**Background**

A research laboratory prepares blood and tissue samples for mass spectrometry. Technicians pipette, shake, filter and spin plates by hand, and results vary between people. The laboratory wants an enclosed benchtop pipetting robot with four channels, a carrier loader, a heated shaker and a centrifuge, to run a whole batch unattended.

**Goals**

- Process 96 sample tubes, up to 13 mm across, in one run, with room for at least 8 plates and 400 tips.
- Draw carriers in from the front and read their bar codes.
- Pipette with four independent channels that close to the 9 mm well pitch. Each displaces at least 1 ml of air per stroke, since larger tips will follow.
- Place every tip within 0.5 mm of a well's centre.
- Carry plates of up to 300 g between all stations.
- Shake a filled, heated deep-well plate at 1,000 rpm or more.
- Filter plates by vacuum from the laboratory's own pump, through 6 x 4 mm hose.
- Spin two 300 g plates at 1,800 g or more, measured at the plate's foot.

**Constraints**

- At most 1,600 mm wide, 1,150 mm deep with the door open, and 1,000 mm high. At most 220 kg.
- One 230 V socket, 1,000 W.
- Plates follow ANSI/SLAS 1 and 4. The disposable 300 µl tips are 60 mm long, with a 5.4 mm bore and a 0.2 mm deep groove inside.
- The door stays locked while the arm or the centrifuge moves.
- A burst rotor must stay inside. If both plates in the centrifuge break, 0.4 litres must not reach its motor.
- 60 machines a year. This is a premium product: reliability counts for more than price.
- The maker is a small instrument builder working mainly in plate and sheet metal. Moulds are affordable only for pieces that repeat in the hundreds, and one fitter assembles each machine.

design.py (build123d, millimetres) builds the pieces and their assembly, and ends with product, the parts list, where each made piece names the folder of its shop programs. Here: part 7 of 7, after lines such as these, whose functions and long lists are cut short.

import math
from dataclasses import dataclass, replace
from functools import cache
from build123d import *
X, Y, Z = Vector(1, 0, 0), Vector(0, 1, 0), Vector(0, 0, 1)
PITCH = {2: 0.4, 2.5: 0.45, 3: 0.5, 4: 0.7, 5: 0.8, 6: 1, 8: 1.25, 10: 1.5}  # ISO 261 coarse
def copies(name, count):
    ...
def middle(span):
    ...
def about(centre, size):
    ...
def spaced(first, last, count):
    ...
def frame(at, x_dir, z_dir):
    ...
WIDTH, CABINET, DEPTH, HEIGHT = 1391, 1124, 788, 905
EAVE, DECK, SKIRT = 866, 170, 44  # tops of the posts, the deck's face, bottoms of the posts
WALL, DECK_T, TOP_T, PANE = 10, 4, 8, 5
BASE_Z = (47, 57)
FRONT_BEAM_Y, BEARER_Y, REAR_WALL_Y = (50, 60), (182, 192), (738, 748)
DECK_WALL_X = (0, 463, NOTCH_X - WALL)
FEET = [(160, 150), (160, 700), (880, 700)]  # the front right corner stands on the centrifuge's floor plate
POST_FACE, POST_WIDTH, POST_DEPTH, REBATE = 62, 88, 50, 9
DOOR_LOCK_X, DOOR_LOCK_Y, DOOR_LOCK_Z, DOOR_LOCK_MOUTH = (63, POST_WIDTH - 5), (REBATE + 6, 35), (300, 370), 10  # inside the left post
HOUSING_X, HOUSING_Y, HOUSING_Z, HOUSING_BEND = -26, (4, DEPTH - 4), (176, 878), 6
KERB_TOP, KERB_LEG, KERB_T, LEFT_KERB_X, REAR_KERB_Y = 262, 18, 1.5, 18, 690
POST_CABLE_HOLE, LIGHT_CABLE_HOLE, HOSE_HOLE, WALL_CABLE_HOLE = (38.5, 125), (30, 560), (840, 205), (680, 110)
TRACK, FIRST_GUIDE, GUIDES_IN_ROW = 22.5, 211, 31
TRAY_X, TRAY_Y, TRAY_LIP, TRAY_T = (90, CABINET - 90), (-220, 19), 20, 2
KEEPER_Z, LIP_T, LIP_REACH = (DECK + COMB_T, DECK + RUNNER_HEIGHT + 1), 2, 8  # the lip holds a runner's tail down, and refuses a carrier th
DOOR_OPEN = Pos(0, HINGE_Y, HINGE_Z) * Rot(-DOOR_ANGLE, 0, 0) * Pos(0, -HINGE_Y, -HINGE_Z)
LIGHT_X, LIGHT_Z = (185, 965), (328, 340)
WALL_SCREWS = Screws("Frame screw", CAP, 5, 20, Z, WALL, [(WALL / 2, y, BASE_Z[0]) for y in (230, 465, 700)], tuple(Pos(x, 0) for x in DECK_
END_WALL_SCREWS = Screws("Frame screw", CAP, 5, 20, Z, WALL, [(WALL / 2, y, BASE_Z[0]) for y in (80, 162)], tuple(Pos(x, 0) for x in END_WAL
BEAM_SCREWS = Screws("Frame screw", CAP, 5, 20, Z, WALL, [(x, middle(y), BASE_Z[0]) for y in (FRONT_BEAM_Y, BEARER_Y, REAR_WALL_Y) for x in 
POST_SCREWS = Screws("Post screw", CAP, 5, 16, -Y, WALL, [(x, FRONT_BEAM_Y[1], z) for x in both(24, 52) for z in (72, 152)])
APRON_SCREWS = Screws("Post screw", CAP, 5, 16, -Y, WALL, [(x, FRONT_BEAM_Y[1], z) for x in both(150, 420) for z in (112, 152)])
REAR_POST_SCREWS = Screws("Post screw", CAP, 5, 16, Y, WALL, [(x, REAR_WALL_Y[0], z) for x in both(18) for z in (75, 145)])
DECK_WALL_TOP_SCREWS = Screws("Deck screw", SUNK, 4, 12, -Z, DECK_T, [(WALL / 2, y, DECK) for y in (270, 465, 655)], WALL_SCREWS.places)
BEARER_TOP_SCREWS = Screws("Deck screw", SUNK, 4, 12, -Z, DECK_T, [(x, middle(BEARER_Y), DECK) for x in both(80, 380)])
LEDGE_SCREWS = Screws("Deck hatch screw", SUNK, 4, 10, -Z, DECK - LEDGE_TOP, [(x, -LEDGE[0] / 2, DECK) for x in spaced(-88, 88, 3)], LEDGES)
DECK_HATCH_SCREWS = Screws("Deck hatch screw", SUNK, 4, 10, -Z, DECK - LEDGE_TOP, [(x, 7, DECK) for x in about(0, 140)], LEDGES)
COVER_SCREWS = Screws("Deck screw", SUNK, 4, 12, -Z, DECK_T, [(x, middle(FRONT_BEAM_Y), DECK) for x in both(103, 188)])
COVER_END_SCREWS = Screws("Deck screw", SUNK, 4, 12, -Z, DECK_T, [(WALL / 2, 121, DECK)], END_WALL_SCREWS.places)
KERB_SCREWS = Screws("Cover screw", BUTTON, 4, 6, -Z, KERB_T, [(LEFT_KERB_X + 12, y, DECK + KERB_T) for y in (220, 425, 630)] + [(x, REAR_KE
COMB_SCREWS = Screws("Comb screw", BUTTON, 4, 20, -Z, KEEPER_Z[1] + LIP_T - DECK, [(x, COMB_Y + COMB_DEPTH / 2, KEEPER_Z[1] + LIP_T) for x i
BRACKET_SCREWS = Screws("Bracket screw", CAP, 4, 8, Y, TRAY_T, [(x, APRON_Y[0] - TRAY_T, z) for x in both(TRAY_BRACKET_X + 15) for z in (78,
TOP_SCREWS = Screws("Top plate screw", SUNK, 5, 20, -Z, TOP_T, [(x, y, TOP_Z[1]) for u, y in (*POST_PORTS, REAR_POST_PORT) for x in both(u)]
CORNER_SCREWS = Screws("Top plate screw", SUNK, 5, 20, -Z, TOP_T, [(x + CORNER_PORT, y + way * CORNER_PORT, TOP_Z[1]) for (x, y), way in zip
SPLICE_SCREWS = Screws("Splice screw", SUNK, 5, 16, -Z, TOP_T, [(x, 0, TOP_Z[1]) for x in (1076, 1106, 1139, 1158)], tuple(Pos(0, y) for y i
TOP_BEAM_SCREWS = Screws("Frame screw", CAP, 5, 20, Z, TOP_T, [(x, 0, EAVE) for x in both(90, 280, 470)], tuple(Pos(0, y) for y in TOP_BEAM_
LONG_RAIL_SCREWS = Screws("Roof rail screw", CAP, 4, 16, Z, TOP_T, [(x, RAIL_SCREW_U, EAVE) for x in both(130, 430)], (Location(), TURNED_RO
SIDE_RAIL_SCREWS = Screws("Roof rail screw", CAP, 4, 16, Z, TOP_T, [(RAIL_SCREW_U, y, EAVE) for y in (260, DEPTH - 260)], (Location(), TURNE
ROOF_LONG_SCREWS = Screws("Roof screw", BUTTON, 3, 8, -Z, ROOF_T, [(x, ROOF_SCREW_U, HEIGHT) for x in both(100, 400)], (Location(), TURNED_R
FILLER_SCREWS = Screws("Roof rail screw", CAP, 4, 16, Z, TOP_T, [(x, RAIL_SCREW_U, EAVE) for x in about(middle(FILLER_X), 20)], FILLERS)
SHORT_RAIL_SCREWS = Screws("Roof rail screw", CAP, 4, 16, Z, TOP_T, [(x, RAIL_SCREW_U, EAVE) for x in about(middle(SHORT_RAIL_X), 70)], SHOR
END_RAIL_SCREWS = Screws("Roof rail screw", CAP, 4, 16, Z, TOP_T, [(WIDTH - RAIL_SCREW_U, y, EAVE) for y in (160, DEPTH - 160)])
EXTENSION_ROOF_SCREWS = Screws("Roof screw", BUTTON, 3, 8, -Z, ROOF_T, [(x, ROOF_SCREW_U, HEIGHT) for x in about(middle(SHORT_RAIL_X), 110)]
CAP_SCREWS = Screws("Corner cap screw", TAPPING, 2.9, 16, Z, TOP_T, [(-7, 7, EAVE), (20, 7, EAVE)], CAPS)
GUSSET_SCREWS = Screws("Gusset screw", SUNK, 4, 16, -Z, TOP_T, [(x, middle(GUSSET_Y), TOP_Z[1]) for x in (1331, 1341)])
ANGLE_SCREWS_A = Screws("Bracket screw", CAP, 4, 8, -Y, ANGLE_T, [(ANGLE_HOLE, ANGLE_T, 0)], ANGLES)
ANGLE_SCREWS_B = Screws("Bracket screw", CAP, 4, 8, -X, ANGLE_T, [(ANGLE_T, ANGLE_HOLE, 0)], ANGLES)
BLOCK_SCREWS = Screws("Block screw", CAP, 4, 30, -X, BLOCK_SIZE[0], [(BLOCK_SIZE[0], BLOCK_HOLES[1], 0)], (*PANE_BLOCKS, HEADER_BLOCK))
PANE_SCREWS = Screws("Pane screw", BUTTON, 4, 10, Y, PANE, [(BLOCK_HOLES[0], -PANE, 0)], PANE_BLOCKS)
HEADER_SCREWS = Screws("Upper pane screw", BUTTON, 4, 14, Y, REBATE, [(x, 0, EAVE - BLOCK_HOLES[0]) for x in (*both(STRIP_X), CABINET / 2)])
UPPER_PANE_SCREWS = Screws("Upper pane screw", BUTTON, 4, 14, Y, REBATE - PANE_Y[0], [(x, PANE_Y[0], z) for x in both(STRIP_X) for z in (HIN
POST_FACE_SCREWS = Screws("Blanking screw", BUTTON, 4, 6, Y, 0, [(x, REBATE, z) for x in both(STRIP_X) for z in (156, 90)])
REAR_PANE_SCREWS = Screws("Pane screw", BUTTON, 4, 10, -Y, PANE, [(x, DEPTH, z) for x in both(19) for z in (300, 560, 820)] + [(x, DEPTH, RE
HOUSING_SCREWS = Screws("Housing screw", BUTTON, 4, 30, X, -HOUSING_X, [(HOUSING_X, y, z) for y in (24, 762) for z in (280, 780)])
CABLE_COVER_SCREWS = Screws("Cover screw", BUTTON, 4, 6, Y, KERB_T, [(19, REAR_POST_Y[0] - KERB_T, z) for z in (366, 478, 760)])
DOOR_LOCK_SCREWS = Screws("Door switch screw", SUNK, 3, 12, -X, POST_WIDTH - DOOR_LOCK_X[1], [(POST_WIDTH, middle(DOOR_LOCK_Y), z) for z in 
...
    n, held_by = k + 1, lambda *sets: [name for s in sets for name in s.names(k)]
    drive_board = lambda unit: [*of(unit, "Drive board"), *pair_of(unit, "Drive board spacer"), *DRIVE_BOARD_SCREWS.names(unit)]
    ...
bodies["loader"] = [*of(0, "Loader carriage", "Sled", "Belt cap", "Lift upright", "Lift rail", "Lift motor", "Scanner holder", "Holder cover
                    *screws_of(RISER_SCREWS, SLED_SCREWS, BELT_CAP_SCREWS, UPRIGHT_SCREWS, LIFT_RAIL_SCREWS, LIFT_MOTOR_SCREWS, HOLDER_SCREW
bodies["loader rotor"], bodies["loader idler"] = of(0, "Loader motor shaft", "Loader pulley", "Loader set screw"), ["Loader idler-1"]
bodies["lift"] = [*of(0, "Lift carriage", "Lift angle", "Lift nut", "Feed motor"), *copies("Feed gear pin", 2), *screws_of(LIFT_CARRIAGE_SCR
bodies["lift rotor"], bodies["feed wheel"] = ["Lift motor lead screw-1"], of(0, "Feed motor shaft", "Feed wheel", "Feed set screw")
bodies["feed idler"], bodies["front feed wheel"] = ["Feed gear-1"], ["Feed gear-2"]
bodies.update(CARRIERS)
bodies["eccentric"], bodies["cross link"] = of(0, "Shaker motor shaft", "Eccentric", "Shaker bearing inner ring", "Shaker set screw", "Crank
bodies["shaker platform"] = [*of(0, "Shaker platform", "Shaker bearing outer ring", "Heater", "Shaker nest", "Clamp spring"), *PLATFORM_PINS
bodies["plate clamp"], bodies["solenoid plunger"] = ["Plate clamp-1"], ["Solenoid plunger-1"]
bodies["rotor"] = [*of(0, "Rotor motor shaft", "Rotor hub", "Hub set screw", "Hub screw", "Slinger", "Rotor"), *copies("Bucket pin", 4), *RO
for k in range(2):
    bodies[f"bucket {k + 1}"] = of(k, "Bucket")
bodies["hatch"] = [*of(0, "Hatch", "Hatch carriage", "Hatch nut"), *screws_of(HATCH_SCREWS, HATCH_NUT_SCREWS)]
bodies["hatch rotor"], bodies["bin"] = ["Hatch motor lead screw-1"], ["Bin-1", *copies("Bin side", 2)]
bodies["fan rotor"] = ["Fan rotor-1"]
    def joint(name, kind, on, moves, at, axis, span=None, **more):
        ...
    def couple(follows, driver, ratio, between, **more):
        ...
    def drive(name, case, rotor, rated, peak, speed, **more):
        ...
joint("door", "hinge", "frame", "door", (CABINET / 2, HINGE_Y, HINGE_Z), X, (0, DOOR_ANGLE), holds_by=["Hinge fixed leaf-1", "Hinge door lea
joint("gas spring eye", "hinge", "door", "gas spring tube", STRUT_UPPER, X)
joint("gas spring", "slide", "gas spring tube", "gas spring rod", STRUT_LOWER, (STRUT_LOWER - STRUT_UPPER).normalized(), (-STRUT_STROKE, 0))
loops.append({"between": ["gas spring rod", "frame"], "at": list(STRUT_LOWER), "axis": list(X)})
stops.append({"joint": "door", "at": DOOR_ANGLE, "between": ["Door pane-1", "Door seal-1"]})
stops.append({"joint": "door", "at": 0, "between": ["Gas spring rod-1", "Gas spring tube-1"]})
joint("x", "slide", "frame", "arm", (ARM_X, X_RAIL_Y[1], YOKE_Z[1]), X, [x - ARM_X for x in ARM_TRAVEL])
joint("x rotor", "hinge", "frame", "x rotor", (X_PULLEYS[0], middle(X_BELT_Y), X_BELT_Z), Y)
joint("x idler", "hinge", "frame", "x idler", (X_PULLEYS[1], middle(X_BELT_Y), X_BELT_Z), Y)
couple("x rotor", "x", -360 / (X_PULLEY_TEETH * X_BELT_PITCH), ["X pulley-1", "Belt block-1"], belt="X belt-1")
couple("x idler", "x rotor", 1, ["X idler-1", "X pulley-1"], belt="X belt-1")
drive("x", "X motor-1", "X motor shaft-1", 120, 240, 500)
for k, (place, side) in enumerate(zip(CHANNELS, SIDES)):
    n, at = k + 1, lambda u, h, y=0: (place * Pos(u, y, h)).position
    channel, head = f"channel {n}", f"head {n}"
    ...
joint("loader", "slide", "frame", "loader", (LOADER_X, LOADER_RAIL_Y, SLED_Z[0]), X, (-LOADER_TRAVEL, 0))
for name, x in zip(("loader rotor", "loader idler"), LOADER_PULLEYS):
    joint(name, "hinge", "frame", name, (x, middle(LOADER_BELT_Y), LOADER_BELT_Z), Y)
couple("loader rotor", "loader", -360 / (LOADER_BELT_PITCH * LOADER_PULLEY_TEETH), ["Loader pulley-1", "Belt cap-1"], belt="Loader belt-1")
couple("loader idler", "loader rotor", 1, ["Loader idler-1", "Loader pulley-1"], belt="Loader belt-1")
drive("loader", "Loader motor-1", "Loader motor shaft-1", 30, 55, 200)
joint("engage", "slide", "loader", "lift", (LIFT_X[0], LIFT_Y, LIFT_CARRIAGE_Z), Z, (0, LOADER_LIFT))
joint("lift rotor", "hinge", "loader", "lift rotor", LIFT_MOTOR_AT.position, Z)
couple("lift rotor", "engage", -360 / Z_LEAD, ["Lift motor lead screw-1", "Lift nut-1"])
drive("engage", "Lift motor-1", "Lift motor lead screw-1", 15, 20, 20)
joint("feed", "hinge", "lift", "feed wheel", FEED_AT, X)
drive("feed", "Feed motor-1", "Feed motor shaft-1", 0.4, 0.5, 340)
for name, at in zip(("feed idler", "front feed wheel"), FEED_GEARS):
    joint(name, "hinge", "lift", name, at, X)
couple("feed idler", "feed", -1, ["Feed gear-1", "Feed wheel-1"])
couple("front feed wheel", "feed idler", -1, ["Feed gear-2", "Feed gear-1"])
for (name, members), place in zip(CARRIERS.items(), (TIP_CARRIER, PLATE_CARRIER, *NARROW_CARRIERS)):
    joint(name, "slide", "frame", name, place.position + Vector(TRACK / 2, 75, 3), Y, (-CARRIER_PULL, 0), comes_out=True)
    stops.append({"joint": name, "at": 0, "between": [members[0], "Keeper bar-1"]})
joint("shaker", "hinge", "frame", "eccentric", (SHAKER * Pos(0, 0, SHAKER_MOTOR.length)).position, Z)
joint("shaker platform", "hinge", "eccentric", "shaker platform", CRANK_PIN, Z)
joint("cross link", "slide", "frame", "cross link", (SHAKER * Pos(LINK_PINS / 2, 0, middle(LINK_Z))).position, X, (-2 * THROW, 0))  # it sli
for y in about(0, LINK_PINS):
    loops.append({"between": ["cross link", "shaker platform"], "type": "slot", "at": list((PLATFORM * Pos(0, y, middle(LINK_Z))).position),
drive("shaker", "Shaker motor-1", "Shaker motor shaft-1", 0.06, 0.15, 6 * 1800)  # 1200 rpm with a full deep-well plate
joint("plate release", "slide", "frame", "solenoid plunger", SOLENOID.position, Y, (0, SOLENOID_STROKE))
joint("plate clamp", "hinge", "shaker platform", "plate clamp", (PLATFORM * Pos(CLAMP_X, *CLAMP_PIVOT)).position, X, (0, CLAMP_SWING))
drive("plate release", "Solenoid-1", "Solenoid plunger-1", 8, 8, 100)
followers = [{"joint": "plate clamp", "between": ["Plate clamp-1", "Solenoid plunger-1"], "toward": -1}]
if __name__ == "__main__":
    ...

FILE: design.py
    stops.append({"joint": "plate clamp", "at": 0, "between": ["Plate clamp-1", PLATE_NAMES[-1]]})
    clamp_seat = lambda y: list((PLATFORM * Pos(CLAMP_X, y, CLAMP_SPRING_Z)).position)
    springs.append({"copy": "Clamp spring-1", "from": ["shaker platform", clamp_seat(EAR_WINDOW_Y[1])], "to": ["plate clamp", clamp_seat(CLAMP_SPRING_Y)]})

    joint("rotor", "hinge", "frame", "rotor", (CENTRIFUGE * Pos(0, 0, MOTOR_DECK_Z[0])).position, Z)
    drive("rotor", "Rotor motor-1", "Rotor motor shaft-1", 0.9, 3.8, 6 * 4200, brake=True)  # rated: the motor's 400 W at 4200 rpm
    for k, (place, axis) in enumerate(zip(BUCKETS, (-X, X))):
        joint(f"bucket {k + 1}", "hinge", "rotor", f"bucket {k + 1}", (place * Pos(0, 0, middle(ROTOR_Z))).position, axis, (0, 90), holds_by="load", lifts_off=True)
    joint("hatch", "slide", "frame", "hatch", HATCH_CARRIAGE.position, Y, (0, HATCH_TRAVEL))
    joint("hatch rotor", "hinge", "frame", "hatch rotor", HATCH_MOTOR_AT.position, Y)
    couple("hatch rotor", "hatch", -360 / PITCH[3], ["Hatch motor lead screw-1", "Hatch nut-1"])
    drive("hatch", "Hatch motor-1", "Hatch motor lead screw-1", 10, 15, 30)
    joint("bin", "slide", "frame", "bin", (middle(BIN_X), middle(BIN_Y), FLOOR_T), Y, (-BIN_Y[1], 0), comes_out=True, lifts_off=True)
    stops.append({"joint": "bin", "at": 0, "between": ["Bin-1", "Shroud-1"]})

    joint("fan", "hinge", "frame", "fan rotor", (FAN * Pos(0, 0, 10)).position, Y)
    drive("fan", "Fan frame-1", "Fan rotor-1", 0.004, 0.008, 6 * 3000)

    def put(names, way=None, travel=30, **more):
        return [{"put": [names] if isinstance(names, str) else names, **({"from": list(way), "travel": travel} if way else {}), **more}]

    def drive_in(*sets, unit=None):
        return [step for s in sets for k in (range(len(s.places)) if unit is None else [unit])
                for step in put(s.names(k), -Plane(s.seats()[k * len(s.points)]).z_dir, s.length + 2)]

    def group(name, steps, way=None, travel=30, **more):
        return [{"group": name, "steps": steps}, *put("@" + name, way, travel, **more)]

    def one(*names):
        return of(0, *names)

    def each(names, way, travel=30):
        return [step for name in names for step in put(name, way, travel)]

    def hinge_pair(k):
        return of(k, "Hinge fixed leaf", "Hinge door leaf")

    def board_steps(unit, normal, screws):
        return put(pair_of(unit, "Drive board spacer"), normal, 5) + put(of(unit, "Drive board"), normal, 5) + screws

    def head_steps(k):
        u, v, n = X * SIDES[k], Y * SIDES[k], k + 1
        own = lambda *names: of(k, *names)
        bearings = [step for unit in (2 * k, 2 * k + 1) for step in put(of(unit, "Plunger bearing inner ring", "Plunger bearing outer ring"), Z, 14)]
        return [*put(own("Head body")), *group(f"nuts {n}", [*put(own("Plunger nut")), *each(own("Preload spring", "Preload nut"), Z)], v, 10),
                *group(f"plunger screw {n}", [*put(own("Plunger lead screw")), *bearings, *put(own("Screw gear"), Z, 6)], Z, 145),
                *group(f"plunger {n}", [*put(own("Plunger")), *put(own("Plunger plug"), -Z, 6)], -Z, 45), *put(own("Plunger seal"), -Z, 100),
                *group(f"cylinder {n}", [*put(own("Cylinder")), *put(own("Cylinder plug"), -Z, 7)], -Z, 100), *put(own("Pressure nipple"), u, 30),
                *group(f"squeeze sleeve {n}", [*put(own("Squeeze sleeve")), *put(own("Squeeze ring"), -Z, 5), *put(own("Squeeze collar"), Z, 6)], -Z, 75),
                *put(own("Lock lever"), u, 15), *put(pair_of(k, "Lever pin")[0], -v, 12),
                *put(own("Lock motor", "Lock motor lead screw"), path=[list(Z * 25.5), list(u * 20)]), *drive_in(LOCK_MOTOR_SCREWS, unit=k),
                *put(own("Lock nut"), -Z, 18), *put(pair_of(k, "Lever pin")[1], -v, 12),
                *group(f"ejector {n}", [*put(own("Ejector sleeve")), *put(own("Ejector ring"), -Z, 4), *put(own("Ejector arm"), Z, 6), *put(own("Ejector rod"), Z, 6), *put(own("Ejector spring"), Z, 42)], -Z, 70),
                *put(own("Ejector clip"), v, 8),
                *group(f"coupler {n}", [*put(own("Coupler")), *put(own("Coupler O-ring"), Z, 20)], -Z, 20),
                *group(f"plunger motor {n}", [*put(own("Motor plate")), *put(own("Plunger motor", "Plunger motor shaft"), Z, 12), *drive_in(PLUNGER_MOTOR_SCREWS, unit=k), *put(own("Motor gear"), -Z, 6)], Z, 45),
                *drive_in(MOTOR_PLATE_SCREWS, unit=k), *board_steps(k, v, drive_in(DRIVE_BOARD_SCREWS, unit=k)), *put(own("Sensor cap"), v, 6)]

    def channel_steps(k):
        u, v, n, up = X * SIDES[k], Y * SIDES[k], k + 1, Plane(SLIDES[k]).z_dir
        own = lambda *names: of(k, *names)
        y_drive = [*put(own("Y motor mount")), *put(own("Y motor", "Y motor shaft"), up, 18), *drive_in(Y_MOTOR_SCREWS, unit=k), *put(own("Y pinion"), -up, 12), *put(own("Y set screw"), Plane(pinion_place(k)).x_dir, 4)]
        y_slide = [*put(own("Y slide")), *group(f"y drive {n}", y_drive, -u, 20), *drive_in(MOUNT_SCREWS, unit=k), *board_steps(k + CHANNEL_COUNT, -u, drive_in(DRIVE_BOARD_SCREWS, unit=k + CHANNEL_COUNT))]
        return [*put(own("Channel frame")), *put(own("Z rail", "Z carriage"), -u), *drive_in(Z_RAIL_SCREWS, unit=k), *put(own("Z bearing outer ring", "Z bearing inner ring"), Z, 8), *put(own("Z buffer"), -Z, 6),
                *group(f"z slide {n}", [*put(own("Z slide")), *put(own("Z nut"), -Z, 16)], -u), *drive_in(Z_CARRIAGE_SCREWS, unit=k),
                *put(own("Z motor", "Z motor lead screw"), Z, 300), *drive_in(Z_MOTOR_SCREWS, unit=k), *group(f"y slide {n}", y_slide, u, 25), *drive_in(FRAME_SCREWS, unit=k),
                *group(f"head {n}", head_steps(k), -u, 30), *put(pair_of(k, "Head pin"), v, 10), *drive_in(HEAD_SCREWS, unit=k),
                *put(own("Band driver"), -u), *drive_in(DRIVER_SCREWS, unit=k), *put(own("Band bar"), Z), *drive_in(MOVING_BAR_SCREWS, unit=k)]

    def arm_side_steps(side, plate):
        inward, units = -X * SIDES[side], range(side, CHANNEL_COUNT, 2)
        return [*put(plate), *put(pair_of(side, "Y rail") + [name for k in units for name in pair_of(k, "Y carriage")], inward, 12),
                *drive_in(Y_RAIL_SCREWS, unit=2 * side), *drive_in(Y_RAIL_SCREWS, unit=2 * side + 1), *put(of(side, "Y rack"), inward, 12), *drive_in(RACK_SCREWS, unit=side),
                *[step for k in units[::-SIDES[side]] for step in group(f"channel {k + 1}", channel_steps(k), inward, 100) + drive_in(Y_CARRIAGE_SCREWS, unit=k)]]

    arm = [*group("left side", arm_side_steps(0, "Arm left plate-1")), *group("right side", arm_side_steps(1, "Arm right plate-1"), X, 40),
           *group("tower", [*put("Tower-1"), *put(Y_BUFFER_NAME, -Y), *put("Tower cover-1", -Y), *drive_in(TOWER_COVER_SCREWS), *put("Tower shoe-1", -Z), *drive_in(SHOE_SCREWS)], Y), *drive_in(TOWER_SCREWS),
           *group("band trough", [*put("Band trough-1"), *put(FIXED_BAR_NAMES, Z), *drive_in(FIXED_BAR_SCREWS)], -Y, 640), *drive_in(BAND_TAIL_SCREW),
           *put("Arm front plate-1", -Y), *drive_in(FRONT_PLATE_SCREWS, BLANKING_SCREWS, BAND_NOSE_SCREW), *put(ARM_DOWEL_NAMES[:4], -Y), *put(ARM_DOWEL_NAMES[4:], Y),
           *group("front yoke", [*put("Front yoke-1"), *put("Chain end-2", -Z), *drive_in(CHAIN_END_SCREWS, unit=1)], Z),
           *group("rear yoke", [*put("Rear yoke-1"), *put("Belt block-1", -Z), *drive_in(CLAMP_BLOCK_SCREWS)], Z, 45), *drive_in(YOKE_SCREWS),
           *put("End block-1", -Y), *drive_in(END_BLOCK_SCREWS), *put("Drip guard-1", -Z, 70), *drive_in(GUARD_SCREW), *put("Arm skirt-1", -X), *drive_in(SKIRT_SCREWS),
           *put(copies("Arm board spacer", 3), -Y), *put("Arm board-1", -Y), *drive_in(ARM_BOARD_SCREWS), *put("Cable bracket-1", -Y), *drive_in(CHAIN_BRACKET_SCREWS)]

    def stop_steps(k, way):
        screwed_in = pair_of(k, "Buffer") if k < 4 else of(k - 4, "Home switch")
        return group(f"stop {k + 1}", [*put(of(k, "Stop block")), *put(screwed_in, Plane(STOP_BLOCKS[k]).x_dir, 24)], way)

    x_drive = [*put("X motor bracket-1", -Z), *drive_in(X_BRACKET_SCREWS), *put(one("X motor", "X motor shaft"), -Y, 35), *drive_in(X_MOTOR_SCREWS), *put("X key-1", X, 5), *put("X pulley-1", Y, 25), *put("X set screw-1", X, 13)]

    top = [*put("Top plate-1"), *put(copies("Splice bar", 2), -Z), *put("Extension top plate-1", Z), *drive_in(SPLICE_SCREWS), *put(copies("Top beam", 2), Z), *drive_in(TOP_BEAM_SCREWS),
           *put(one("Front X rail", "Front X carriage"), -Z), *put(["Rear X rail-1", *copies("Rear X carriage", 2)], -Z), *drive_in(FRONT_RAIL_SCREWS, REAR_RAIL_SCREWS),
           *stop_steps(0, -Z), *stop_steps(1, -Z), *stop_steps(4, -Z), *drive_in(X_STOP_SCREWS), *x_drive,
           *put(JACK_DOWEL_NAME, -Z, 10), *group("x idler", [*put("Idler post-1"), *put("X idler-1", -Y), *put("X idler pin-1", -Y, 35)], -Z, 60),
           *put("Corner gusset-1", -Z), *drive_in(GUSSET_SCREWS), *group("arm", arm, -Z, 120), *drive_in(X_CARRIAGE_SCREWS),
           *group("cable trough", [*put("Cable trough-1"), *put("Chain end-1", Z), *drive_in(CHAIN_END_SCREWS, unit=0)], path=[[0, 0, -3], [0, -90, 0]]), *drive_in(TROUGH_SCREWS),
           *put("X belt-1", in_place="wound"), *drive_in(JACK_SCREW, IDLER_POST_SCREWS), *put("Belt clamp-1", path=[[0, 0, -4], [0, 50, 0]]), *drive_in(CLAMP_SCREWS)]

    spindle = [*put("Motor deck-1"), *put(one("Rotor motor", "Rotor motor shaft"), -Z, 50), *drive_in(ROTOR_MOTOR_SCREWS), *put("Rotor hub-1", Z, 40), *put("Hub set screw-1", X, 20), *drive_in(HUB_SCREW)]
    drum = [*put("Drum-1"), *group("chamber floor", [*put("Chamber floor-1"), *put("Chamber collar-1", Z, 10)], Z, 140), *put("Drum ring-1", -Z, 10), *put("Drum ring-2", Z, 10), *put("Drum grommet-1", X, 6),
            *[step for k, place in enumerate(LEAD_CLIPS) for step in put(of(k, "Lead clip"), path=[[0, 0, -7], list(Plane(place).x_dir * -20), [0, 0, 40]])]]

    def earth_steps(*units):
        normal = lambda k: Plane(EARTH_POINTS[k]).z_dir
        screw_steps = lambda k: drive_in(EARTH_SCREWS, unit=k) if k < len(EARTH_SCREWS.places) else drive_in(POST_EARTH_SCREW)
        return [step for k in units for step in each(of(k, "Earth tag", "Earth washer"), normal(k)) + screw_steps(k)]

    lid = [*put("Centrifuge lid-1"), *put(one("Hatch rail", "Hatch carriage"), -Z), *drive_in(HATCH_RAIL_SCREWS), *put("Lid cap-1", Z), *drive_in(LID_CAP_SCREWS),
           *put(one("Hatch motor", "Hatch motor lead screw"), -Z), *drive_in(HATCH_MOTOR_SCREWS), *put("Hatch nut-1", -Y, 12),
           *group("hatch", [*put("Hatch frame-1"), *put("Hatch seal-1", -Z, 2), *put("Hatch-1", Y, 220)], -Z), *drive_in(HATCH_FRAME_SCREWS, HATCH_SCREWS, HATCH_NUT_SCREWS),
           *put(copies("Hatch switch", 2), -Z), *drive_in(HATCH_SWITCH_SCREWS)]
    centrifuge = [*put("Floor plate-1"), *put([*copies("Dock block", 2), *copies("Pillar", 3), "Servo drive-1", "Bin guide-1"], Z), *drive_in(DOCK_LOW_SCREWS, PILLAR_SCREWS, SERVO_DRIVE_SCREWS, BIN_GUIDE_SCREWS),
                  *earth_steps(6), *put(copies("Rubber mount", 3), Z), *group("spindle", spindle, Z, 130), *drive_in(MOUNT_TOP_SCREWS), *group("drum", drum, Z, 230), *drive_in(DRUM_SCREWS), *put("Slinger-1", Z, 50),
                  *group("rotor", [*put("Rotor-1"), *put(["Bucket pin-1", "Bucket pin-4"], X, 30), *put(["Bucket pin-2", "Bucket pin-3"], -X, 30)], Z, 90), *drive_in(ROTOR_SCREWS), *put(copies("Bucket", 2), Z, 120),
                  *put("Shroud-1", Z, 295), *drive_in(SHROUD_SCREWS), *group("centrifuge lid", lid, Z), *drive_in(CENTRIFUGE_LID_SCREWS)]

    front = [*put("Front beam-1"), *put(one("Front post left", "Front post right"), -Y), *drive_in(POST_SCREWS), *put("Apron-1", -Y, 55), *drive_in(APRON_SCREWS), *put("Grommet-1", X, 6), *put("Post grommet-1", Y, 19),
             *earth_steps(9), *put("Door switch-1", Z, 570), *drive_in(DOOR_LOCK_SCREWS)]
    rear = [*put("Rear wall-1"), *put(one("Rear post left", "Rear post right"), Y), *drive_in(REAR_POST_SCREWS), *put(one("Mains inlet", "USB socket"), Y, 35), *drive_in(INLET_SCREWS),
            *put(one("Fan frame", "Fan rotor"), -Y), *drive_in(FAN_SCREWS), *earth_steps(7)]
    base = [*put("Base plate-1"), *[step for k in range(len(FEET)) for step in group(f"foot {k + 1}", put(of(k, "Foot")) + put(of(k, "Foot nut"), Z, 20), -Z)],
            *put(["Power supply-1", "Battery-1", *copies("Standoff", len(MASTER_HOLES))], Z), *drive_in(SUPPLY_SCREWS), *earth_steps(*range(6)),
            *put("Master board-1", Z), *drive_in(MASTER_SCREWS), *group("front", front, -Y), *put("Deck bearer-1", Z), *put(["Outer wall-1", *copies("End wall", 2), *copies("Deck wall", 2)], Z, 120),
            *group("rear", rear, Z, 200), *drive_in(BEAM_SCREWS, WALL_SCREWS, END_WALL_SCREWS), *put(copies("Wall grommet", 2), -X, 12)]

    lift = [*put("Lift upright-1"), *put(one("Lift rail", "Lift carriage"), -X), *drive_in(LIFT_RAIL_SCREWS), *put("Lift angle-1", -X), *drive_in(LIFT_CARRIAGE_SCREWS), *put("Lift nut-1", Z, 55),
            *put(one("Feed motor", "Feed motor shaft"), X), *drive_in(FEED_MOTOR_SCREWS), *put("Feed wheel-1", -X, 16), *put("Feed set screw-1", Z, 5),
            *each(copies("Feed gear", 2), -X, 16), *put(copies("Feed gear pin", 2), -X, 18)]
    scanner = [*put("Scanner holder-1"), *put(one("Scanner", "Scanner display"), -Y, 50), *drive_in(SCANNER_SCREWS), *put("Holder cover-1", -Y), *drive_in(HOLDER_COVER_SCREWS)]
    sled = [*put("Sled-1"), *put(one("Lift motor", "Lift motor lead screw"), Z), *drive_in(LIFT_MOTOR_SCREWS), *each(["Band riser-1", "Band clamp-2"], Z), *drive_in(RISER_SCREWS)]
    loader_drive = [*put("Loader motor bracket-1"), *put(one("Loader motor", "Loader motor shaft"), Y), *drive_in(LOADER_MOTOR_SCREWS), *put("Loader pulley-1", -Y, 16), *put("Loader set screw-1", X, 5)]
    loader = [*put(one("Loader rail", "Loader carriage"), Z, 120), *drive_in(LOADER_RAIL_SCREWS), *stop_steps(2, Z), *stop_steps(3, Z), *stop_steps(5, Z), *drive_in(LOADER_STOP_SCREWS),
              *group("loader drive", loader_drive, Z, 120), *group("loader idler", [*put("Loader idler bracket-1"), *put("Loader idler-1", -Y), *put("Loader idler pin-1", -Y)], Z, 120),
              *drive_in(LOADER_BRACKET_SCREWS), *put("Band clamp-1", Z), *drive_in(BAND_SCREWS), *group("sled", sled, path=[[0, 0, 5], [0, 4, 0], [0, 0, 115]]), *drive_in(SLED_SCREWS), *put("Loader belt-1", in_place="wound"),
              *put("Belt cap-1", path=[[0, 0, 2], [0, 18, 0], [0, 0, 100]]), *drive_in(BELT_CAP_SCREWS), *put("Drip tray-1", path=[[0, 6, 0], [0, 0, 100]]), *drive_in(DRIP_TRAY_SCREWS),
              *group("lift", lift, Z, 90), *drive_in(UPRIGHT_SCREWS), *group("scanner", scanner, Z, 120), *drive_in(HOLDER_SCREWS)]

    def nest_steps(units):
        return [*put([(*copies("Plate nest", len(NESTS)), "Shaker nest-1")[k] for k in units], Z), *[step for k in units for step in drive_in(NEST_SCREWS, unit=k)]]

    def module_steps(k, nests):
        return [*put(of(k, "Module plate")), *put(of(k, "Pedestal"), Z), *drive_in(PEDESTAL_SCREWS, unit=k), *nest_steps(nests)]

    platform = [*put("Shaker platform-1"), *put([*one("Shaker bearing outer ring", "Shaker bearing inner ring"), *PLATFORM_PINS], -Z, 12), *put("Heater-1", -X, 60)]
    housing = [*put("Shaker housing-1"), *put(HOUSING_PINS, Z, 20), *put(one("Solenoid", "Solenoid plunger"), path=[[0, -6, 0], [0, 0, -50]]), *drive_in(SOLENOID_SCREWS)]
    shaker = [*module_steps(0, (5, 6, 7)), *put(one("Shaker motor", "Shaker motor shaft"), Z), *drive_in(SHAKER_MOTOR_SCREWS), *put("Eccentric-1", Z), *put("Shaker set screw-1", X, 8),
              *board_steps(2 * CHANNEL_COUNT, Z, drive_in(SHAKER_BOARD_SCREWS)), *group("shaker housing", housing, Z, 70), *drive_in(UNIT_SCREWS), *put("Cross link-1", Z),
              *group("platform", platform, Z), *put("Crank washer-1", Z), *drive_in(CRANK_SCREW), *nest_steps([len(NESTS)]),
              *group("plate clamp", [*put("Plate clamp-1"), *put("Clamp spring-1", Y, 6)], Z, 55), *put(CLAMP_PIVOT_NAME, X, 22)]
    vacuum = [*module_steps(1, (8, 9)), *group("manifold", [*put("Manifold-1"), *put("Hose nipple-1", Y), *put("Vent washer-1", -Y), *drive_in(VENT_SCREW), *put(copies("Collar pin", 2), Z), *put("Manifold gasket-1", Z)], -Y), *drive_in(MANIFOLD_SCREWS)]
    deck = [*put("Deck-1"), *put(GUIDE_NAMES[2] + GUIDE_NAMES[3] + one("Deck grommet", "Deck gland"), Z), *each(one("Deck gasket", "Deck ledge"), -Z), *drive_in(LEDGE_SCREWS), *earth_steps(8),
            *put(copies("Waste post", 2), Z), *drive_in(WASTE_POST_SCREWS), *put("Waste plate-1", Z, 120), *drive_in(WASTE_PLATE_SCREWS),
            *put("Tool holder-1", Z), *drive_in(TOOL_HOLDER_SCREWS)]
    tray = [*put("Tray-1"), *put(TRAY_BRACKETS, -Z), *put("Guide strip-1", -Z), *put(GUIDE_NAMES[0], Z)]
    tray_ready = [*group("deck", deck, Z, 720), *drive_in(DECK_WALL_TOP_SCREWS, BEARER_TOP_SCREWS), *put("Deck hatch-1", Z), *drive_in(DECK_HATCH_SCREWS),
                  *put(one("Left kerb", "Rear kerb", "Stop comb"), Z, 100), *each(one("Keeper bar", "Keeper lip"), Z, 100), *drive_in(KERB_SCREWS, COMB_SCREWS),
                  *put(copies("Grommet", 3)[1:], -Y, 6), *put("Bulkhead-1", Y, 20), *put("Tower guide-1", Z, 60), *put("Rear ledge-1", Y, 40), *put(CHANNEL_SCREWS.names(), Y, 55),
                  *group("loader cover", [*put("Loader cover-1"), *put(GUIDE_NAMES[1] + PICKUP_NAMES, Z)], Z, 720), *drive_in(COVER_SCREWS, COVER_END_SCREWS),
                  *put(copies("Module rail", 4), Z), *group("shaker", shaker, Z, 130), *group("vacuum", vacuum, Z, 130), *drive_in(MODULE_SCREWS),
                  *group("tray", tray, -Y), *drive_in(BRACKET_SCREWS)]

    def angle_steps(units, way=Z):
        return [step for k in units for step in put(of(k, "Corner angle"), way) + drive_in(ANGLE_SCREWS_A, ANGLE_SCREWS_B, unit=k)]

    def block_steps(units):
        return [step for k in units for step in put(of(k, "Pane block"), Plane(BLOCK_SCREWS.places[k]).x_dir) + drive_in(BLOCK_SCREWS, unit=k)]

    extension = [*put("Corner post front-1"), *put("Side sill-1", Y), *put("Corner post rear-1", Y), *put(one("Front sill", "Rear sill"), -X), *angle_steps((3, 5, 6, 7), -Z),
                 *block_steps((1, 2, 3, 5, 6, 7, 8, 9, 10, 11))]
    roof = [*put(copies("Roof rail", 2), Z), *put(copies("Roof side rail", 2), Z), *each([*copies("Roof filler", 2), *copies("Extension roof rail", 2), "Roof end rail-1"], Z), *put(copies("Corner cap", 2), Z),
            *drive_in(LONG_RAIL_SCREWS, SIDE_RAIL_SCREWS, FILLER_SCREWS, SHORT_RAIL_SCREWS, END_RAIL_SCREWS, CAP_SCREWS), *put(one("Roof", "Extension roof"), Z), *drive_in(ROOF_LONG_SCREWS, EXTENSION_ROOF_SCREWS)]
    outward, inward = [Plane(DOOR_OPEN * frame((0, 0, 0), X, way)).z_dir for way in (-Y, Y)]
    door = [*put("Door pane-1"), *put("Door handle-1", outward), *drive_in(HANDLE_SCREWS), *put(one("Door striker", "Door stud", "Light strip", "Door rail"), inward),
            *put("Strut block-1", inward), *drive_in(STRUT_BLOCK_SCREWS), *put([name for k in range(4) for name in hinge_pair(k)], outward), *drive_in(DOOR_LEAF_SCREWS), *put(copies("Hinge washer", 8), inward),
            *put(copies("Dome nut", 8), inward)]
    covers = [*put("Hinge rail-1", -Y), *angle_steps((0, 1)), *put("Cable cover-1", -X), *drive_in(CABLE_COVER_SCREWS), *put(copies("Housing spacer", 4), -X), *put("Left housing-1", -X), *drive_in(HOUSING_SCREWS),
              *put(one("Extension rear pane", "Rear pane"), Y), *put("Extension side pane-1", X), *put("Extension front pane-1", -Y), *drive_in(PANE_SCREWS, REAR_PANE_SCREWS),
              *put(one("Power switch", "Power switch button"), -Y, 35), *put([*copies("Door bumper", 2), *copies("Door seal", 2)], -Y), *drive_in(POST_FACE_SCREWS),
              *put("Header-1", -Y), *drive_in(HEADER_SCREWS), *put("Upper pane-1", -Y), *drive_in(UPPER_PANE_SCREWS),
              *group("door", door, -Y), *drive_in(FIXED_LEAF_SCREWS), *put("Strut washer-1", -X), *put("Strut spacer-1", -X), *put(one("Gas spring tube", "Gas spring rod"), -Y), *put("Upper strut pin-1", X, 18), *put("Lower strut pin-1", -X, 24)]

    def magnet_steps(*units):
        return [step for k in units for step in put(of(k, "Home magnet"), Y, 6) + put(of(k, "Runner magnet"), -Z, 12)]

    def wide_steps(k, name):
        return [*put(f"{name} box-1"), *put(pair_of(k, "Runner"), -Z), *magnet_steps(2 * k, 2 * k + 1), *drive_in(BOX_SCREWS, unit=2 * k), *drive_in(BOX_SCREWS, unit=2 * k + 1), *put(f"{name} lid-1", Z),
                *drive_in((TIP_LID_SCREWS, PLATE_LID_SCREWS)[k])]

    def narrow_steps(k, blocks):
        return [*put(of(k + 4, "Runner")), *magnet_steps(k + 4), *each(of(k, "Carrier handle") + blocks, Z), *drive_in(CARRIER_HANDLE_SCREWS, unit=k)]

    SET_DOWN = {"path": [[0, -LIP_REACH - 2, 0], [0, 0, 30]]}  # and pushed home under the lip
    carriers = [*group("tip carrier", wide_steps(0, "Tip carrier") + put(pair_of(0, "Tip lid nut"), X, 6) + put(pair_of(1, "Tip lid nut"), -X, 6), **SET_DOWN),
                *group("plate carrier", wide_steps(1, "Plate carrier") + nest_steps(range(5)), **SET_DOWN),
                *group("trough carrier", narrow_steps(0, one("Trough block front", "Trough block rear")) + drive_in(TROUGH_BLOCK_SCREWS), **SET_DOWN),
                *[step for k in range(4) for step in group(f"tube carrier {k + 1}", narrow_steps(k + 1, pair_of(k, "Tube block")) + drive_in(TUBE_BLOCK_SCREWS, unit=2 * k) + drive_in(TUBE_BLOCK_SCREWS, unit=2 * k + 1), **SET_DOWN)]]
    labware = [*put([*PLATE_NAMES, "Pin plate-1", *copies("Reagent trough", 5)], Z, 70),
               *put(copies("Tip rack", 5) + copies("Racked tips", 5), Z, 55),
               *[step for k in range(2) for step in group(f"collar {k + 1}", put(of(k, "Vacuum collar")) + each(of(k, "Collar frame", "Collar gasket"), Z), Z)],
               *[step for k in range(2) for step in group(f"paddle {k + 1}", put(of(k, "Gripper paddle")) + put(of(k, "Paddle socket"), Z, 10) + put(of(k, "Paddle pad"), Plane(PADDLES[k]).y_dir, 5), Z)]]
    order = [*group("centrifuge", centrifuge), *group("base", base, Z, 320), *drive_in(DOCK_TOP_SCREWS), *loader, *tray_ready, *carriers, *labware,
             *group("extension", extension, X, 60), *angle_steps((2, 4), -Z), *group("top", top, Z, 660), *drive_in(TOP_SCREWS, CORNER_SCREWS), *put(copies("Tip", CHANNEL_COUNT), -Z, 10),
             *block_steps((0, 4, 12, 13, 14)), *roof, *covers,
             *group("bin", [*put("Bin-1"), *put(copies("Bin side", 2), Z, 210)], -Y, 340)]

    # 24 V, 25 A: supply to the master board and its 15 A main fuse. From there 24 V logic, 2 A; 5 V, 1 A, for the light strip; and 24 V motor power, 12 A (the controller shares it out), with a fuse for each branch.
    # The battery joins behind the main fuse and a diode. When the supply's side of the diode goes dead, the controller sets a gripped plate in a free nest, never in the centrifuge, and then switches the battery off.
    # Motor power passes two relays in series, one on each contact of the door switch, and a soft start. The controller reads the voltage behind each relay, and will not start with a welded one.
    # A spring locks the door switch. The solenoid that releases it is fed through the servo drive's standstill contact, and only while no axis moves and no plate is carried.
    # Master board: USB socket, fan, door switch, light strip, the loader's home switch, scanner, and the drivers of the loader, lift and feed steppers and of the hatch motor.
    # By CAN with both 24 V rails: the X motor's own drive (5 A, with the arm's home switch), the servo drive, the shaker's drive board (motor on one bridge; heater and plate solenoid, never both at once, on the halves of the other; 3 A) and the arm board (8 A).
    # Each of the servo drive's two safe-torque-off channels takes motor power through a hatch switch. The hatch motor's driver is fed through the drive's standstill contact, and its screw locks itself.
    # The rotor's brake (24 V logic, 0.3 A) is on when fed, and is fed through the drive's brake output and standstill contact: it holds the rotor at its index while the hatch is open, and never meets a spinning one.
    # Arm board: a flat cable to each slide's drive board (Y and Z motors with encoders, 2 A), and on to each head's (plunger and lock motors with encoders, pressure sensor, which also finds the liquid's level).
    # The drive boards set and measure each motor's current. An axis of a channel creeps to its end with a tenth of its force, and takes the next index pulse as its zero; the hatch's zero is where its switches close.
    # Earth: the inlet has a point of its own on the base plate, and from the points beside it one wire each goes to the left post, the supply and servo drive, the rear wall, the deck and the floor plate.
    # The channels' flat bands and the links of the arm's chain are drawn round, and the ties that hold all cables every 150 are left out
    cables = []

    def cable(d, *legs, finish="black rubber"):
        """Each leg is a body followed by the points on it."""
        points = [(leg[0], Vector(p)) for leg in legs for p in leg[1:]]
        steps = [b[1] - a[1] for a, b in zip(points, points[1:])]
        ways = [(a * a.length + b * b.length).normalized() for a, b in zip(steps[:1] + steps, steps + steps[-1:])]
        cables.append({"d": d, "finish": finish, "through": [[body, list(p), list(way)] for (body, p), way in zip(points, ways)]})

    def on(place, *points):
        return [(place * Pos(p)).position for p in points]

    def master(name):
        return on(MASTER, (*MASTER_SOCKETS[name], BOARD_T), (*MASTER_SOCKETS[name], 30))

    def drive_socket(place, name):
        x, y = DRIVE_SOCKETS[name]
        return on(place, (x, y, DRIVE_BOARD_T), (x + 4, y, DRIVE_BOARD_T + 2))

    def to_left_post(aside, up):
        x, z = POST_CABLE_HOLE[0] + aside, POST_CABLE_HOLE[1] + up
        return [(60 + aside, 400, z), (56 + aside, 187, z), (x + 3, 100, z), (x, 55, z), (x, 41, z), (x, 29, z + 20)]

    def past_wall(wall, y, z):
        return [(DECK_WALL_X[wall] + WALL / 2 + way * 15, y, z) for way in ((1, -1) if wall == 1 else (-1, 1))]

    def through_wall(wall, aside, up):
        return [(DECK_WALL_X[wall] + x, WALL_CABLE_HOLE[0] + aside, WALL_CABLE_HOLE[1] + up) for x in (-25, -5, WALL + 5, WALL + 25)]

    def behind_drum(aside, up):
        return [*through_wall(2, aside, up), *[(x, y + aside, z + up) for x, y, z in ((1010, 698, 102), (1105, 714, 90), (1220, 695, 72), (1285, 672, 58))]]

    def earth(start, *way):
        cable(2.5, ["frame", EARTH[start], EARTH[start] + Vector(4, 0, 16), *way], finish="#7ab62c plastic")

    TERMINALS = [(SUPPLY_AT[0] + 9 - SUPPLY_SIZE[0] / 2, SUPPLY_AT[1] + y, BASE_Z[1] + 21) for y in spaced(-38, 38, 9)]
    lead_up = lambda terminal: [terminal, (terminal[0] - 3, terminal[1], 105)]
    EARTH, TABS = [on(place, (14, 0, 1))[0] for place in EARTH_POINTS], REAR_WALL_Y[1] - 32
    cable(4.5, ["frame", (INLET_X, TABS, 133), (62, 670, 130), *to_left_post(-2.6, -2), (36, 37, 185), (37, 32, 203)])  # live and neutral to the switch
    cable(4.5, ["frame", *lead_up(TERMINALS[0]), *to_left_post(2.6, -2), (46, 37, 185), (46, 32, 203)])  # and back to the supply
    earth(0, (72, 696, 120), (INLET_X, TABS, 137))
    earth(1, (72, 640, 112), (72, 400, 122), (88, 187, 125), (86, 90, 132), EARTH[9])
    earth(2, (95, 660, 110), *lead_up(TERMINALS[2])[::-1])
    earth(3, (134, 720, 104), EARTH[7])
    earth(4, (152, 710, 148), EARTH[8])
    earth(5, (300, 684, 105), *through_wall(1, 5.2, 0.4), *behind_drum(5.2, 0.4), (1308, 668, 28), EARTH[6])
    cable(6, ["frame", *lead_up(TERMINALS[1]), (120, 600, 120), (300, 672, 112), *through_wall(1, 0, -3.3), *behind_drum(0, -3.3), *on(SERVO_DRIVE, (105, 8, 38), (70, 4, 30))])  # mains and earth to the servo drive
    for d, y in ((6, -2), (3, 3)):  # rotor motor and its encoder, and its brake
        cable(d, ["frame", *on(CENTRIFUGE, (215, y, 58), (204, y, 71), *[(x, y, DRUM_CABLE_Z) for x in (180, 145)], (70, y, 88), (30, y, 90))])
    under_ring = lambda angles, up: [(x, y, DRUM_TOP - RING_T - CLIP_DROP + up) for x, y in circle(RING_R - RING_WIDTH / 2, angles)]
    out_of_drum = lambda *angles: [(x, y, DRUM_SLOT_Z) for r, angle in zip((155, 168), angles) for x, y in circle(r, [angle])]
    cable(2.5, ["frame", *on(CENTRIFUGE, (113.5, -67, 280), (122, -77, 280), *under_ring((-26, -20, -5, 10), 0), *out_of_drum(18, 20), (176, 64, 255), (212, 48, 100), (220, 40, 58))])  # hatch switches, to the servo drive
    cable(2.5, ["frame", *on(CENTRIFUGE, (-113.5, -67, 280), (-122, -77, 280), *under_ring((202, *range(190, 39, -15)), -1.4), *out_of_drum(27, 25), (171, 78, 255), (210, 60, 100), (220, 55, 58))])
    cable(6, ["frame", *lead_up(TERMINALS[7]), (200, 610, 140), *past_wall(1, 600, 115)[::-1], *master("supply")[::-1]], finish="#b02020 plastic")  # 24 V
    cable(6, ["frame", *on(Pos(*BATTERY_AT, BASE_Z[1]), (60, BATTERY_SIZE[1] / 2, 25), (60, 95, 28)), (415, 490, 98), *past_wall(1, 500, 100)[::-1], *master("battery")[::-1]], finish="#b02020 plastic")
    cable(4, ["frame", *master("USB"), (620, 690, 118), (USB_AT[0], REAR_WALL_Y[1] - 24, USB_AT[1])])
    cable(3, ["frame", *master("fan"), *past_wall(1, 620, 100), (400, 690, 90), (388, 713, 111)])
    riser = lambda name, shift: [*master(name), *past_wall(1, 620, 128 + shift), (200, 675, 155), (45, 710 + shift, 135), *[(RISER_HOLE[0], RISER_HOLE[1] + shift, z) for z in (160, 280, 700)]]
    cable(6, ["frame", *riser("X motor", -4), (14, 712, 780), (14, 700, 810), (24, 680, 815)])
    fixed, moving = [on(place, (0, 0, CHAIN_END[2] / 2))[0] for place in CHAIN_ENDS]
    bend = Vector((fixed.X + moving.X - CHAIN_RUN) / 2, CHAIN_Y, fixed.Z + CHAIN_RADIUS)
    chain = [fixed, fixed - X * 20, *[bend + Vector(-x, 0, z) for x, z in circle(CHAIN_RADIUS, range(-90, 91, 30))]]
    cable(12, ["frame", *chain], ["arm", moving - X * 20, moving], finish=BLACK_PLASTIC)  # the cable chain, which rolls in the trough
    u_turn = [Vector(TROUGH_X[1] + 15 + x, CHAIN_Y - 20 + y, fixed.Z) for x, y in circle(20, range(-90, 91, 45))]
    cable(6, ["frame", *riser("arm", 4), (14, 700, 755), (12, 640, 775), (12, 130, 775), (50, 72, 778), (100, 58, 781), *[(x, TROUGH_Y[1] - 5, TROUGH_Z + 28) for x in (TROUGH_X[0], 420, 680)],
              *u_turn, fixed + X * CHAIN_END[0], *chain],
          ["arm", moving - X * 20, moving, moving + X * CHAIN_END[0], (ARM_X + 90, 59, 827), (ARM_X + 97, 57, 800), *on(ARM_BOARD, (ARM_INLET[0], ARM_INLET[1] + 6, 20), (*ARM_INLET, BOARD_T))])
    up_the_post = lambda x, y: [(56, y, 180), (x, y, 215), (x, y + 4, 300)]
    cable(4, ["frame", *master("door"), *past_wall(1, 600, 135), *to_left_post(-1.8, 3.4), *up_the_post(72, 26)[:2], (middle(DOOR_LOCK_X), middle(DOOR_LOCK_Y), DOOR_LOCK_Z[0])])
    cable(3, ["frame", *master("light"), *past_wall(1, 500, 135), *to_left_post(2.2, 3.5), *up_the_post(57, 26), (57, 30, 400), (62, 30, 540), *[(POST_WIDTH + x, *LIGHT_CABLE_HOLE) for x in (-14, -2, 8)]],
          ["door", *on(DOOR_OPEN, (POST_WIDTH + 24, 34, 574), (POST_WIDTH + 28, 28, 545), (LIGHT_X[0] - 60, 10, 345), (LIGHT_X[0], 8, middle(LIGHT_Z)))])
    cable(4, ["frame", *master("loader"), *past_wall(1, 500, 120), (80, 400, 112), (75, 187, 110), (65, 150, 100), (60, BRACKET_BACK + LOADER_MOTOR.length, 95)])
    cable(3, ["frame", *master("home"), *past_wall(1, 520, 120), (90, 400, 108), (88, 187, 108), (105, 150, 72), (140, 137, 60), (270, 137, 62), *on(HOME_SWITCHES[1], (0, 0, -24), (0, 0, SWITCH_TIP - SWITCH_LENGTH))])
    cable(3, ["frame", *on(HOME_SWITCHES[0], (0, 0, SWITCH_TIP - SWITCH_LENGTH), (0, 0, -28)), (120, 58, 846), (40, 110, 830), (14, 300, 800), (12, 560, 800), (24, 600, 815)])  # arm's home switch, to the X motor's drive
    low, high = [place.position.Z + LEAD_D / 2 for place in BAND_CLAMPS]
    ends = {"lift": [["loader", (905, BAND_Y[0], high - 4), (912, 150, 94), (LIFT_SCREW[0] + 6, LIFT_SCREW[1] + 9, 92)]],
            "scanner": [["loader", (940, BAND_Y[1], high + 2), (968, 159, 118), (972, 140, 120), (1005, 120, 160), (1020, 120, 200), (1020, 120, 218)]],
            "feed": [["loader", (915, BAND_Y[2], high + 2), (938, 168, 118)], ["lift", (941, 166, 138), (936, FEED_AT.Y, FEED_AT.Z)]]}
    for (name, end), y, x in zip(ends.items(), BAND_Y, (593, 588, 583)):  # the loop rolls along the base plate
        fixed, moving, loop = BAND_CLAMPS[0].position.X, BAND_CLAMPS[1].position.X, (high - low) / 2
        cable(LEAD_D, ["frame", *master(name), (x, 440, 75), (x, 230, low + 1), (x, 178, low), (fixed + 16, y, low), (fixed, y, low), (fixed - 16, y, low), (fixed - 16 - loop, y, low + loop)],
              ["loader", (fixed - 16, y, high), (moving - 16, y, high), (moving, y, high)], *end)
    cable(4, ["frame", *master("centrifuge"), (760, 650, 105), *behind_drum(0, 3.3), *on(SERVO_DRIVE, (108, -10, 44), (70, -14, 36))])  # CAN, motor power for the hatch switches, and the standstill contact
    cable(2.5, ["frame", *master("hatch"), (860, 618, 110), *past_wall(2, 620, 110), (950, 616, 150), (946, 608, 250),
                *on(CENTRIFUGE, *out_of_drum(153, 155)[::-1], *under_ring(range(145, 99, -15), 1.4), (16, 151, 281), (HATCH_SCREW_AT[0], HATCH_LUG_Y[1] + HATCH_MOTOR.length, 283))])
    cable(SHAKER_LEAD, ["frame", *master("shaker"), (645, 608, 108), (668, 645, 72), (686, 690, 76), *[(*GLAND_AT, z) for z in (120, DECK - 10, DECK + 22)],  # it hangs in a drip loop beside the board
                        *[(GLAND_AT[0], y, SHAKER_HOLE_Z) for y in (REAR_KERB_Y + 4, REAR_KERB_Y - 8)], *on(SHAKER, *[(SHAKER_LEAD_X, y, 2.6) for y in (425, 240, 62, 45)], (36, -10, 8), (0, -32, 14)), *drive_socket(SHAKER_BOARD, "in")[::-1]])
    cable(3, ["frame", *drive_socket(SHAKER_BOARD, "A"), *on(SHAKER, (-27, 15, 10), (-22.5, 0, 14))])  # shaker motor
    cable(3, ["frame", *drive_socket(SHAKER_BOARD, "B"), *on(SHAKER, *[(HEATER_HOLE_X, HEATER_AT[0], z) for z in (30, BASIN_RIM_Z)])], ["shaker platform", *on(PLATFORM, (-PLATFORM_BOSS / 2, *HEATER_AT))])
    for x, colour in zip(about(0, 3), ("#b02020 plastic", "black rubber")):  # the solenoid's two leads
        cable(1.2, ["frame", *drive_socket(SHAKER_BOARD, "B"), *on(SHAKER, (-10, -40 + x, 22), (34, -28 + x, 32)), *on(SOLENOID, *[(x, 0, -SOLENOID_SIZE[1] - run) for run in (10, 0)])], finish=colour)
    cable(6, ["frame", *on(MANIFOLD, (MANIFOLD_PORT[0], 66, MANIFOLD_PORT[1]), (40, 100, 22), (20, 400, 22)), *[(HOSE_HOLE[0], y, HOSE_HOLE[1]) for y in (670, REAR_WALL_Y[0] - 8)]], finish="clear")  # pump and valve stand outside the robot
    for k, place in enumerate(CHANNELS):
        channel, head, wing = f"channel {k + 1}", f"head {k + 1}", WINGS[k]
        slide_board, head_board = SLIDES[k] * SLIDE_BOARD, place * HEAD_BOARD
        clear_of = lambda name: [*drive_socket(slide_board, name), *on(slide_board, (DRIVE_BOARD_SIZE[0] - 2, DRIVE_SOCKETS[name][1], 15))]
        fixed, moving, way, lift = FIXED_BARS[k].position + Z * 0.5, MOVING_BARS[k].position + Z * 0.5, -wing * SIDES[k], Z * (CHANNEL_COUNT - k)
        bend = Vector(fixed.X, (fixed.Y + moving.Y + way * BAND_RUN) / 2, fixed.Z + BAND_RADIUS)
        loop = [bend + Vector(0, way * y, z) for y, z in circle(BAND_RADIUS, (-90, -45, 0, 45, 90))]
        along_floor = [Vector(ARM_X, y, fixed.Z) + lift for y in (140, 160, 260, fixed.Y - way * 12 - 10)]
        cable(1, ["arm", *on(ARM_BOARD, (*ARM_SOCKETS[k], BOARD_T)), (ARM_X + 45, 80, 745 + 10 * k), (ARM_X + 40, 103, 748 + 10 * k), (ARM_X + 34, 108, 806 + k), (ARM_X + 8, 110, 808 + k),
                  *along_floor, fixed + Vector(-SIDES[k] * 5, -way * 10, 0), fixed - Y * way * 3, fixed + Y * way * 3, *loop],
              [channel, moving + Y * way * 3, moving - Y * way * 3, *on(place, (28, 0, DRIVER_H[1] + 1), (39, wing * -12, 362), (50, wing * -30, 340), (54, wing * -38, 320)), *clear_of("in")[::-1]], finish="#d8d2c4 plastic")
        cable(1, [channel, *clear_of("out"), *on(place, (48, wing * -24, 160))],  # held level with the middle of the head's travel
              [head, *on(place, (32, wing * -16, 268), (27, wing * -14, 277), (22, wing * -13, 268), (22, wing * -13, 180), (33, wing * -9, 150), (32, 7, 141), (16, 9, 140), (8, 9, 152)), *drive_socket(head_board, "in")[::-1]], finish="#d8d2c4 plastic")
        cable(1.5, [channel, *clear_of("A"), *on(SLIDES[k], (55, WING_MIDDLE, 215), (PINION_U - 8, WING_MIDDLE, 250))])  # Y motor
        cable(1.5, [channel, *clear_of("B"), *on(place, (54, wing * -16, 350), (Z_SCREW_U, wing * -8, 395))])  # Z motor
        cable(1.5, [head, *drive_socket(head_board, "A"), *on(place, (10, 9, 290), (PLUNGER_MOTOR_U, 8, 316))])  # plunger motor
        cable(1.5, [head, *drive_socket(head_board, "B"), *on(place, (12, 9, 152), (15, 7, 137), (27, 6, 135), (LOCK_U, 1, 134), (LOCK_U, 0, 128))])  # lock motor
        barb_end = -SENSOR_CAP[0] / 2 - SENSOR_BARB[2]
        cable(3, [head, *on(place, (NIPPLE_U, 0, NIPPLE_TOP), (NIPPLE_U, 0, NIPPLE_TOP + 3)), *on(place * SENSOR, *[(0, barb_end - run, SENSOR_BARB_Z) for run in (22, 10, 0)])], finish="clear")  # pressure hose

    def channels(axis, value):
        return {f"{axis}{k + 1}": value for k in range(CHANNEL_COUNT)}

    def over_wells(nest):
        centre = nest.position
        return {"x": centre.X - WELL / 2 - ARM_X, **channels("y", centre.Y - 1.5 * WELL - PARKED_Y)}

    def feed(distance):
        return {"trough carrier": -distance, "feed": math.degrees(2 * distance / (FEED_MODULE * FEED_TEETH))}

    DIP = -128
    show = [{"move": {**over_wells(NESTS[2]), "loader": -18 * TRACK, "hatch": HATCH_TRAVEL}, "seconds": 1},
            {"move": {**channels("z", DIP), "engage": LOADER_LIFT}, "seconds": 0.6},
            {"move": {**channels("plunger ", 40), **feed(120)}, "seconds": 0.7},
            {"move": {**channels("z", 0), **feed(0), "plate release": SOLENOID_STROKE}, "seconds": 0.7},
            {"move": {**over_wells(SHAKER_NEST), "engage": 0, "hatch": 0}, "seconds": 0.8},
            {"move": {**channels("z", DIP), "loader": 0, "plate release": 0}, "seconds": 0.6},
            {"move": channels("plunger ", 0), "seconds": 0.4},
            {"move": channels("z", 0), "seconds": 0.5},
            {"move": {"x": CENTRIFUGE.position.X - ARM_X, **channels("y", -170), "shaker": 1440, "rotor": 1440}, "seconds": 1.4}]

    tolerances = {name: {"general": "ISO 2768-mK", "datums": [[HEAD_PIN_U, BODY_T / 2, middle(HEAD_PIN_H)], [HEAD_PIN_U, y, HEAD_PIN_H[0]]],  # so that any head fits any slide
                         "features": [{"at": [HEAD_PIN_U, y, h], "size": "H7", "position": 0.02} for h in HEAD_PIN_H]} for name, y in (("Head body", 0), ("Z slide", THICK / 2 - 2))}
    SIDE_PLATES = {"Arm left plate": -1, "Arm right plate": 1}
    for name, side in SIDE_PLATES.items():  # both rails' seats are milled in one set-up, and lie in one plane
        lower, upper = [[side * SEAT_U, middle(ARM_Y), middle(zs)] for zs in SEAT_Z[:2]]
        tolerances[name] = {"general": "ISO 2768-mK", "datums": [lower, [side * middle(SIDE_U), ARM_Y[0], COUPLER_Z + RACK_H + 20]], "features": [{"at": upper, "place": 0.03}]}
    tolerances["together"] = [[name, end] for name in SIDE_PLATES for end in ("Arm front plate", "Tower")]

    product = {
        "name": "Enclosed pipetting robot with centrifuge", "yearly": 60,
        "pieces": pieces, "bodies": bodies, "joins": joins, "joints": joints, "stops": stops, "loops": loops, "couples": couples, "followers": followers, "springs": springs, "drives": drives,
        "tools": [{"on": f"Coupler-{k + 1}", "at": list(place.position), "payload_kg": 0.15} for k, place in enumerate(CHANNELS)],
        "cables": cables, "order": order, "show": show,
        "tolerances": tolerances,
        "spec": {"size": [WIDTH - HOUSING_X, DEPTH - TRAY_Y[0], HEIGHT], "grams": 180000, "volts": 230, "watts": 1000, "hot": {"Heater-1": 105},  # the mass is an estimate
                 "flows": [{"of": "air", "bar": 0.1, "bore": 0.6, "in": list((CHANNELS[0] * Pos(0, 0, TIP_RIM - TIP_LENGTH + 8)).position), "out": list((CHANNELS[0] * Pos(0, 0, PLUG_H[1] + 0.5)).position)}]},
    }
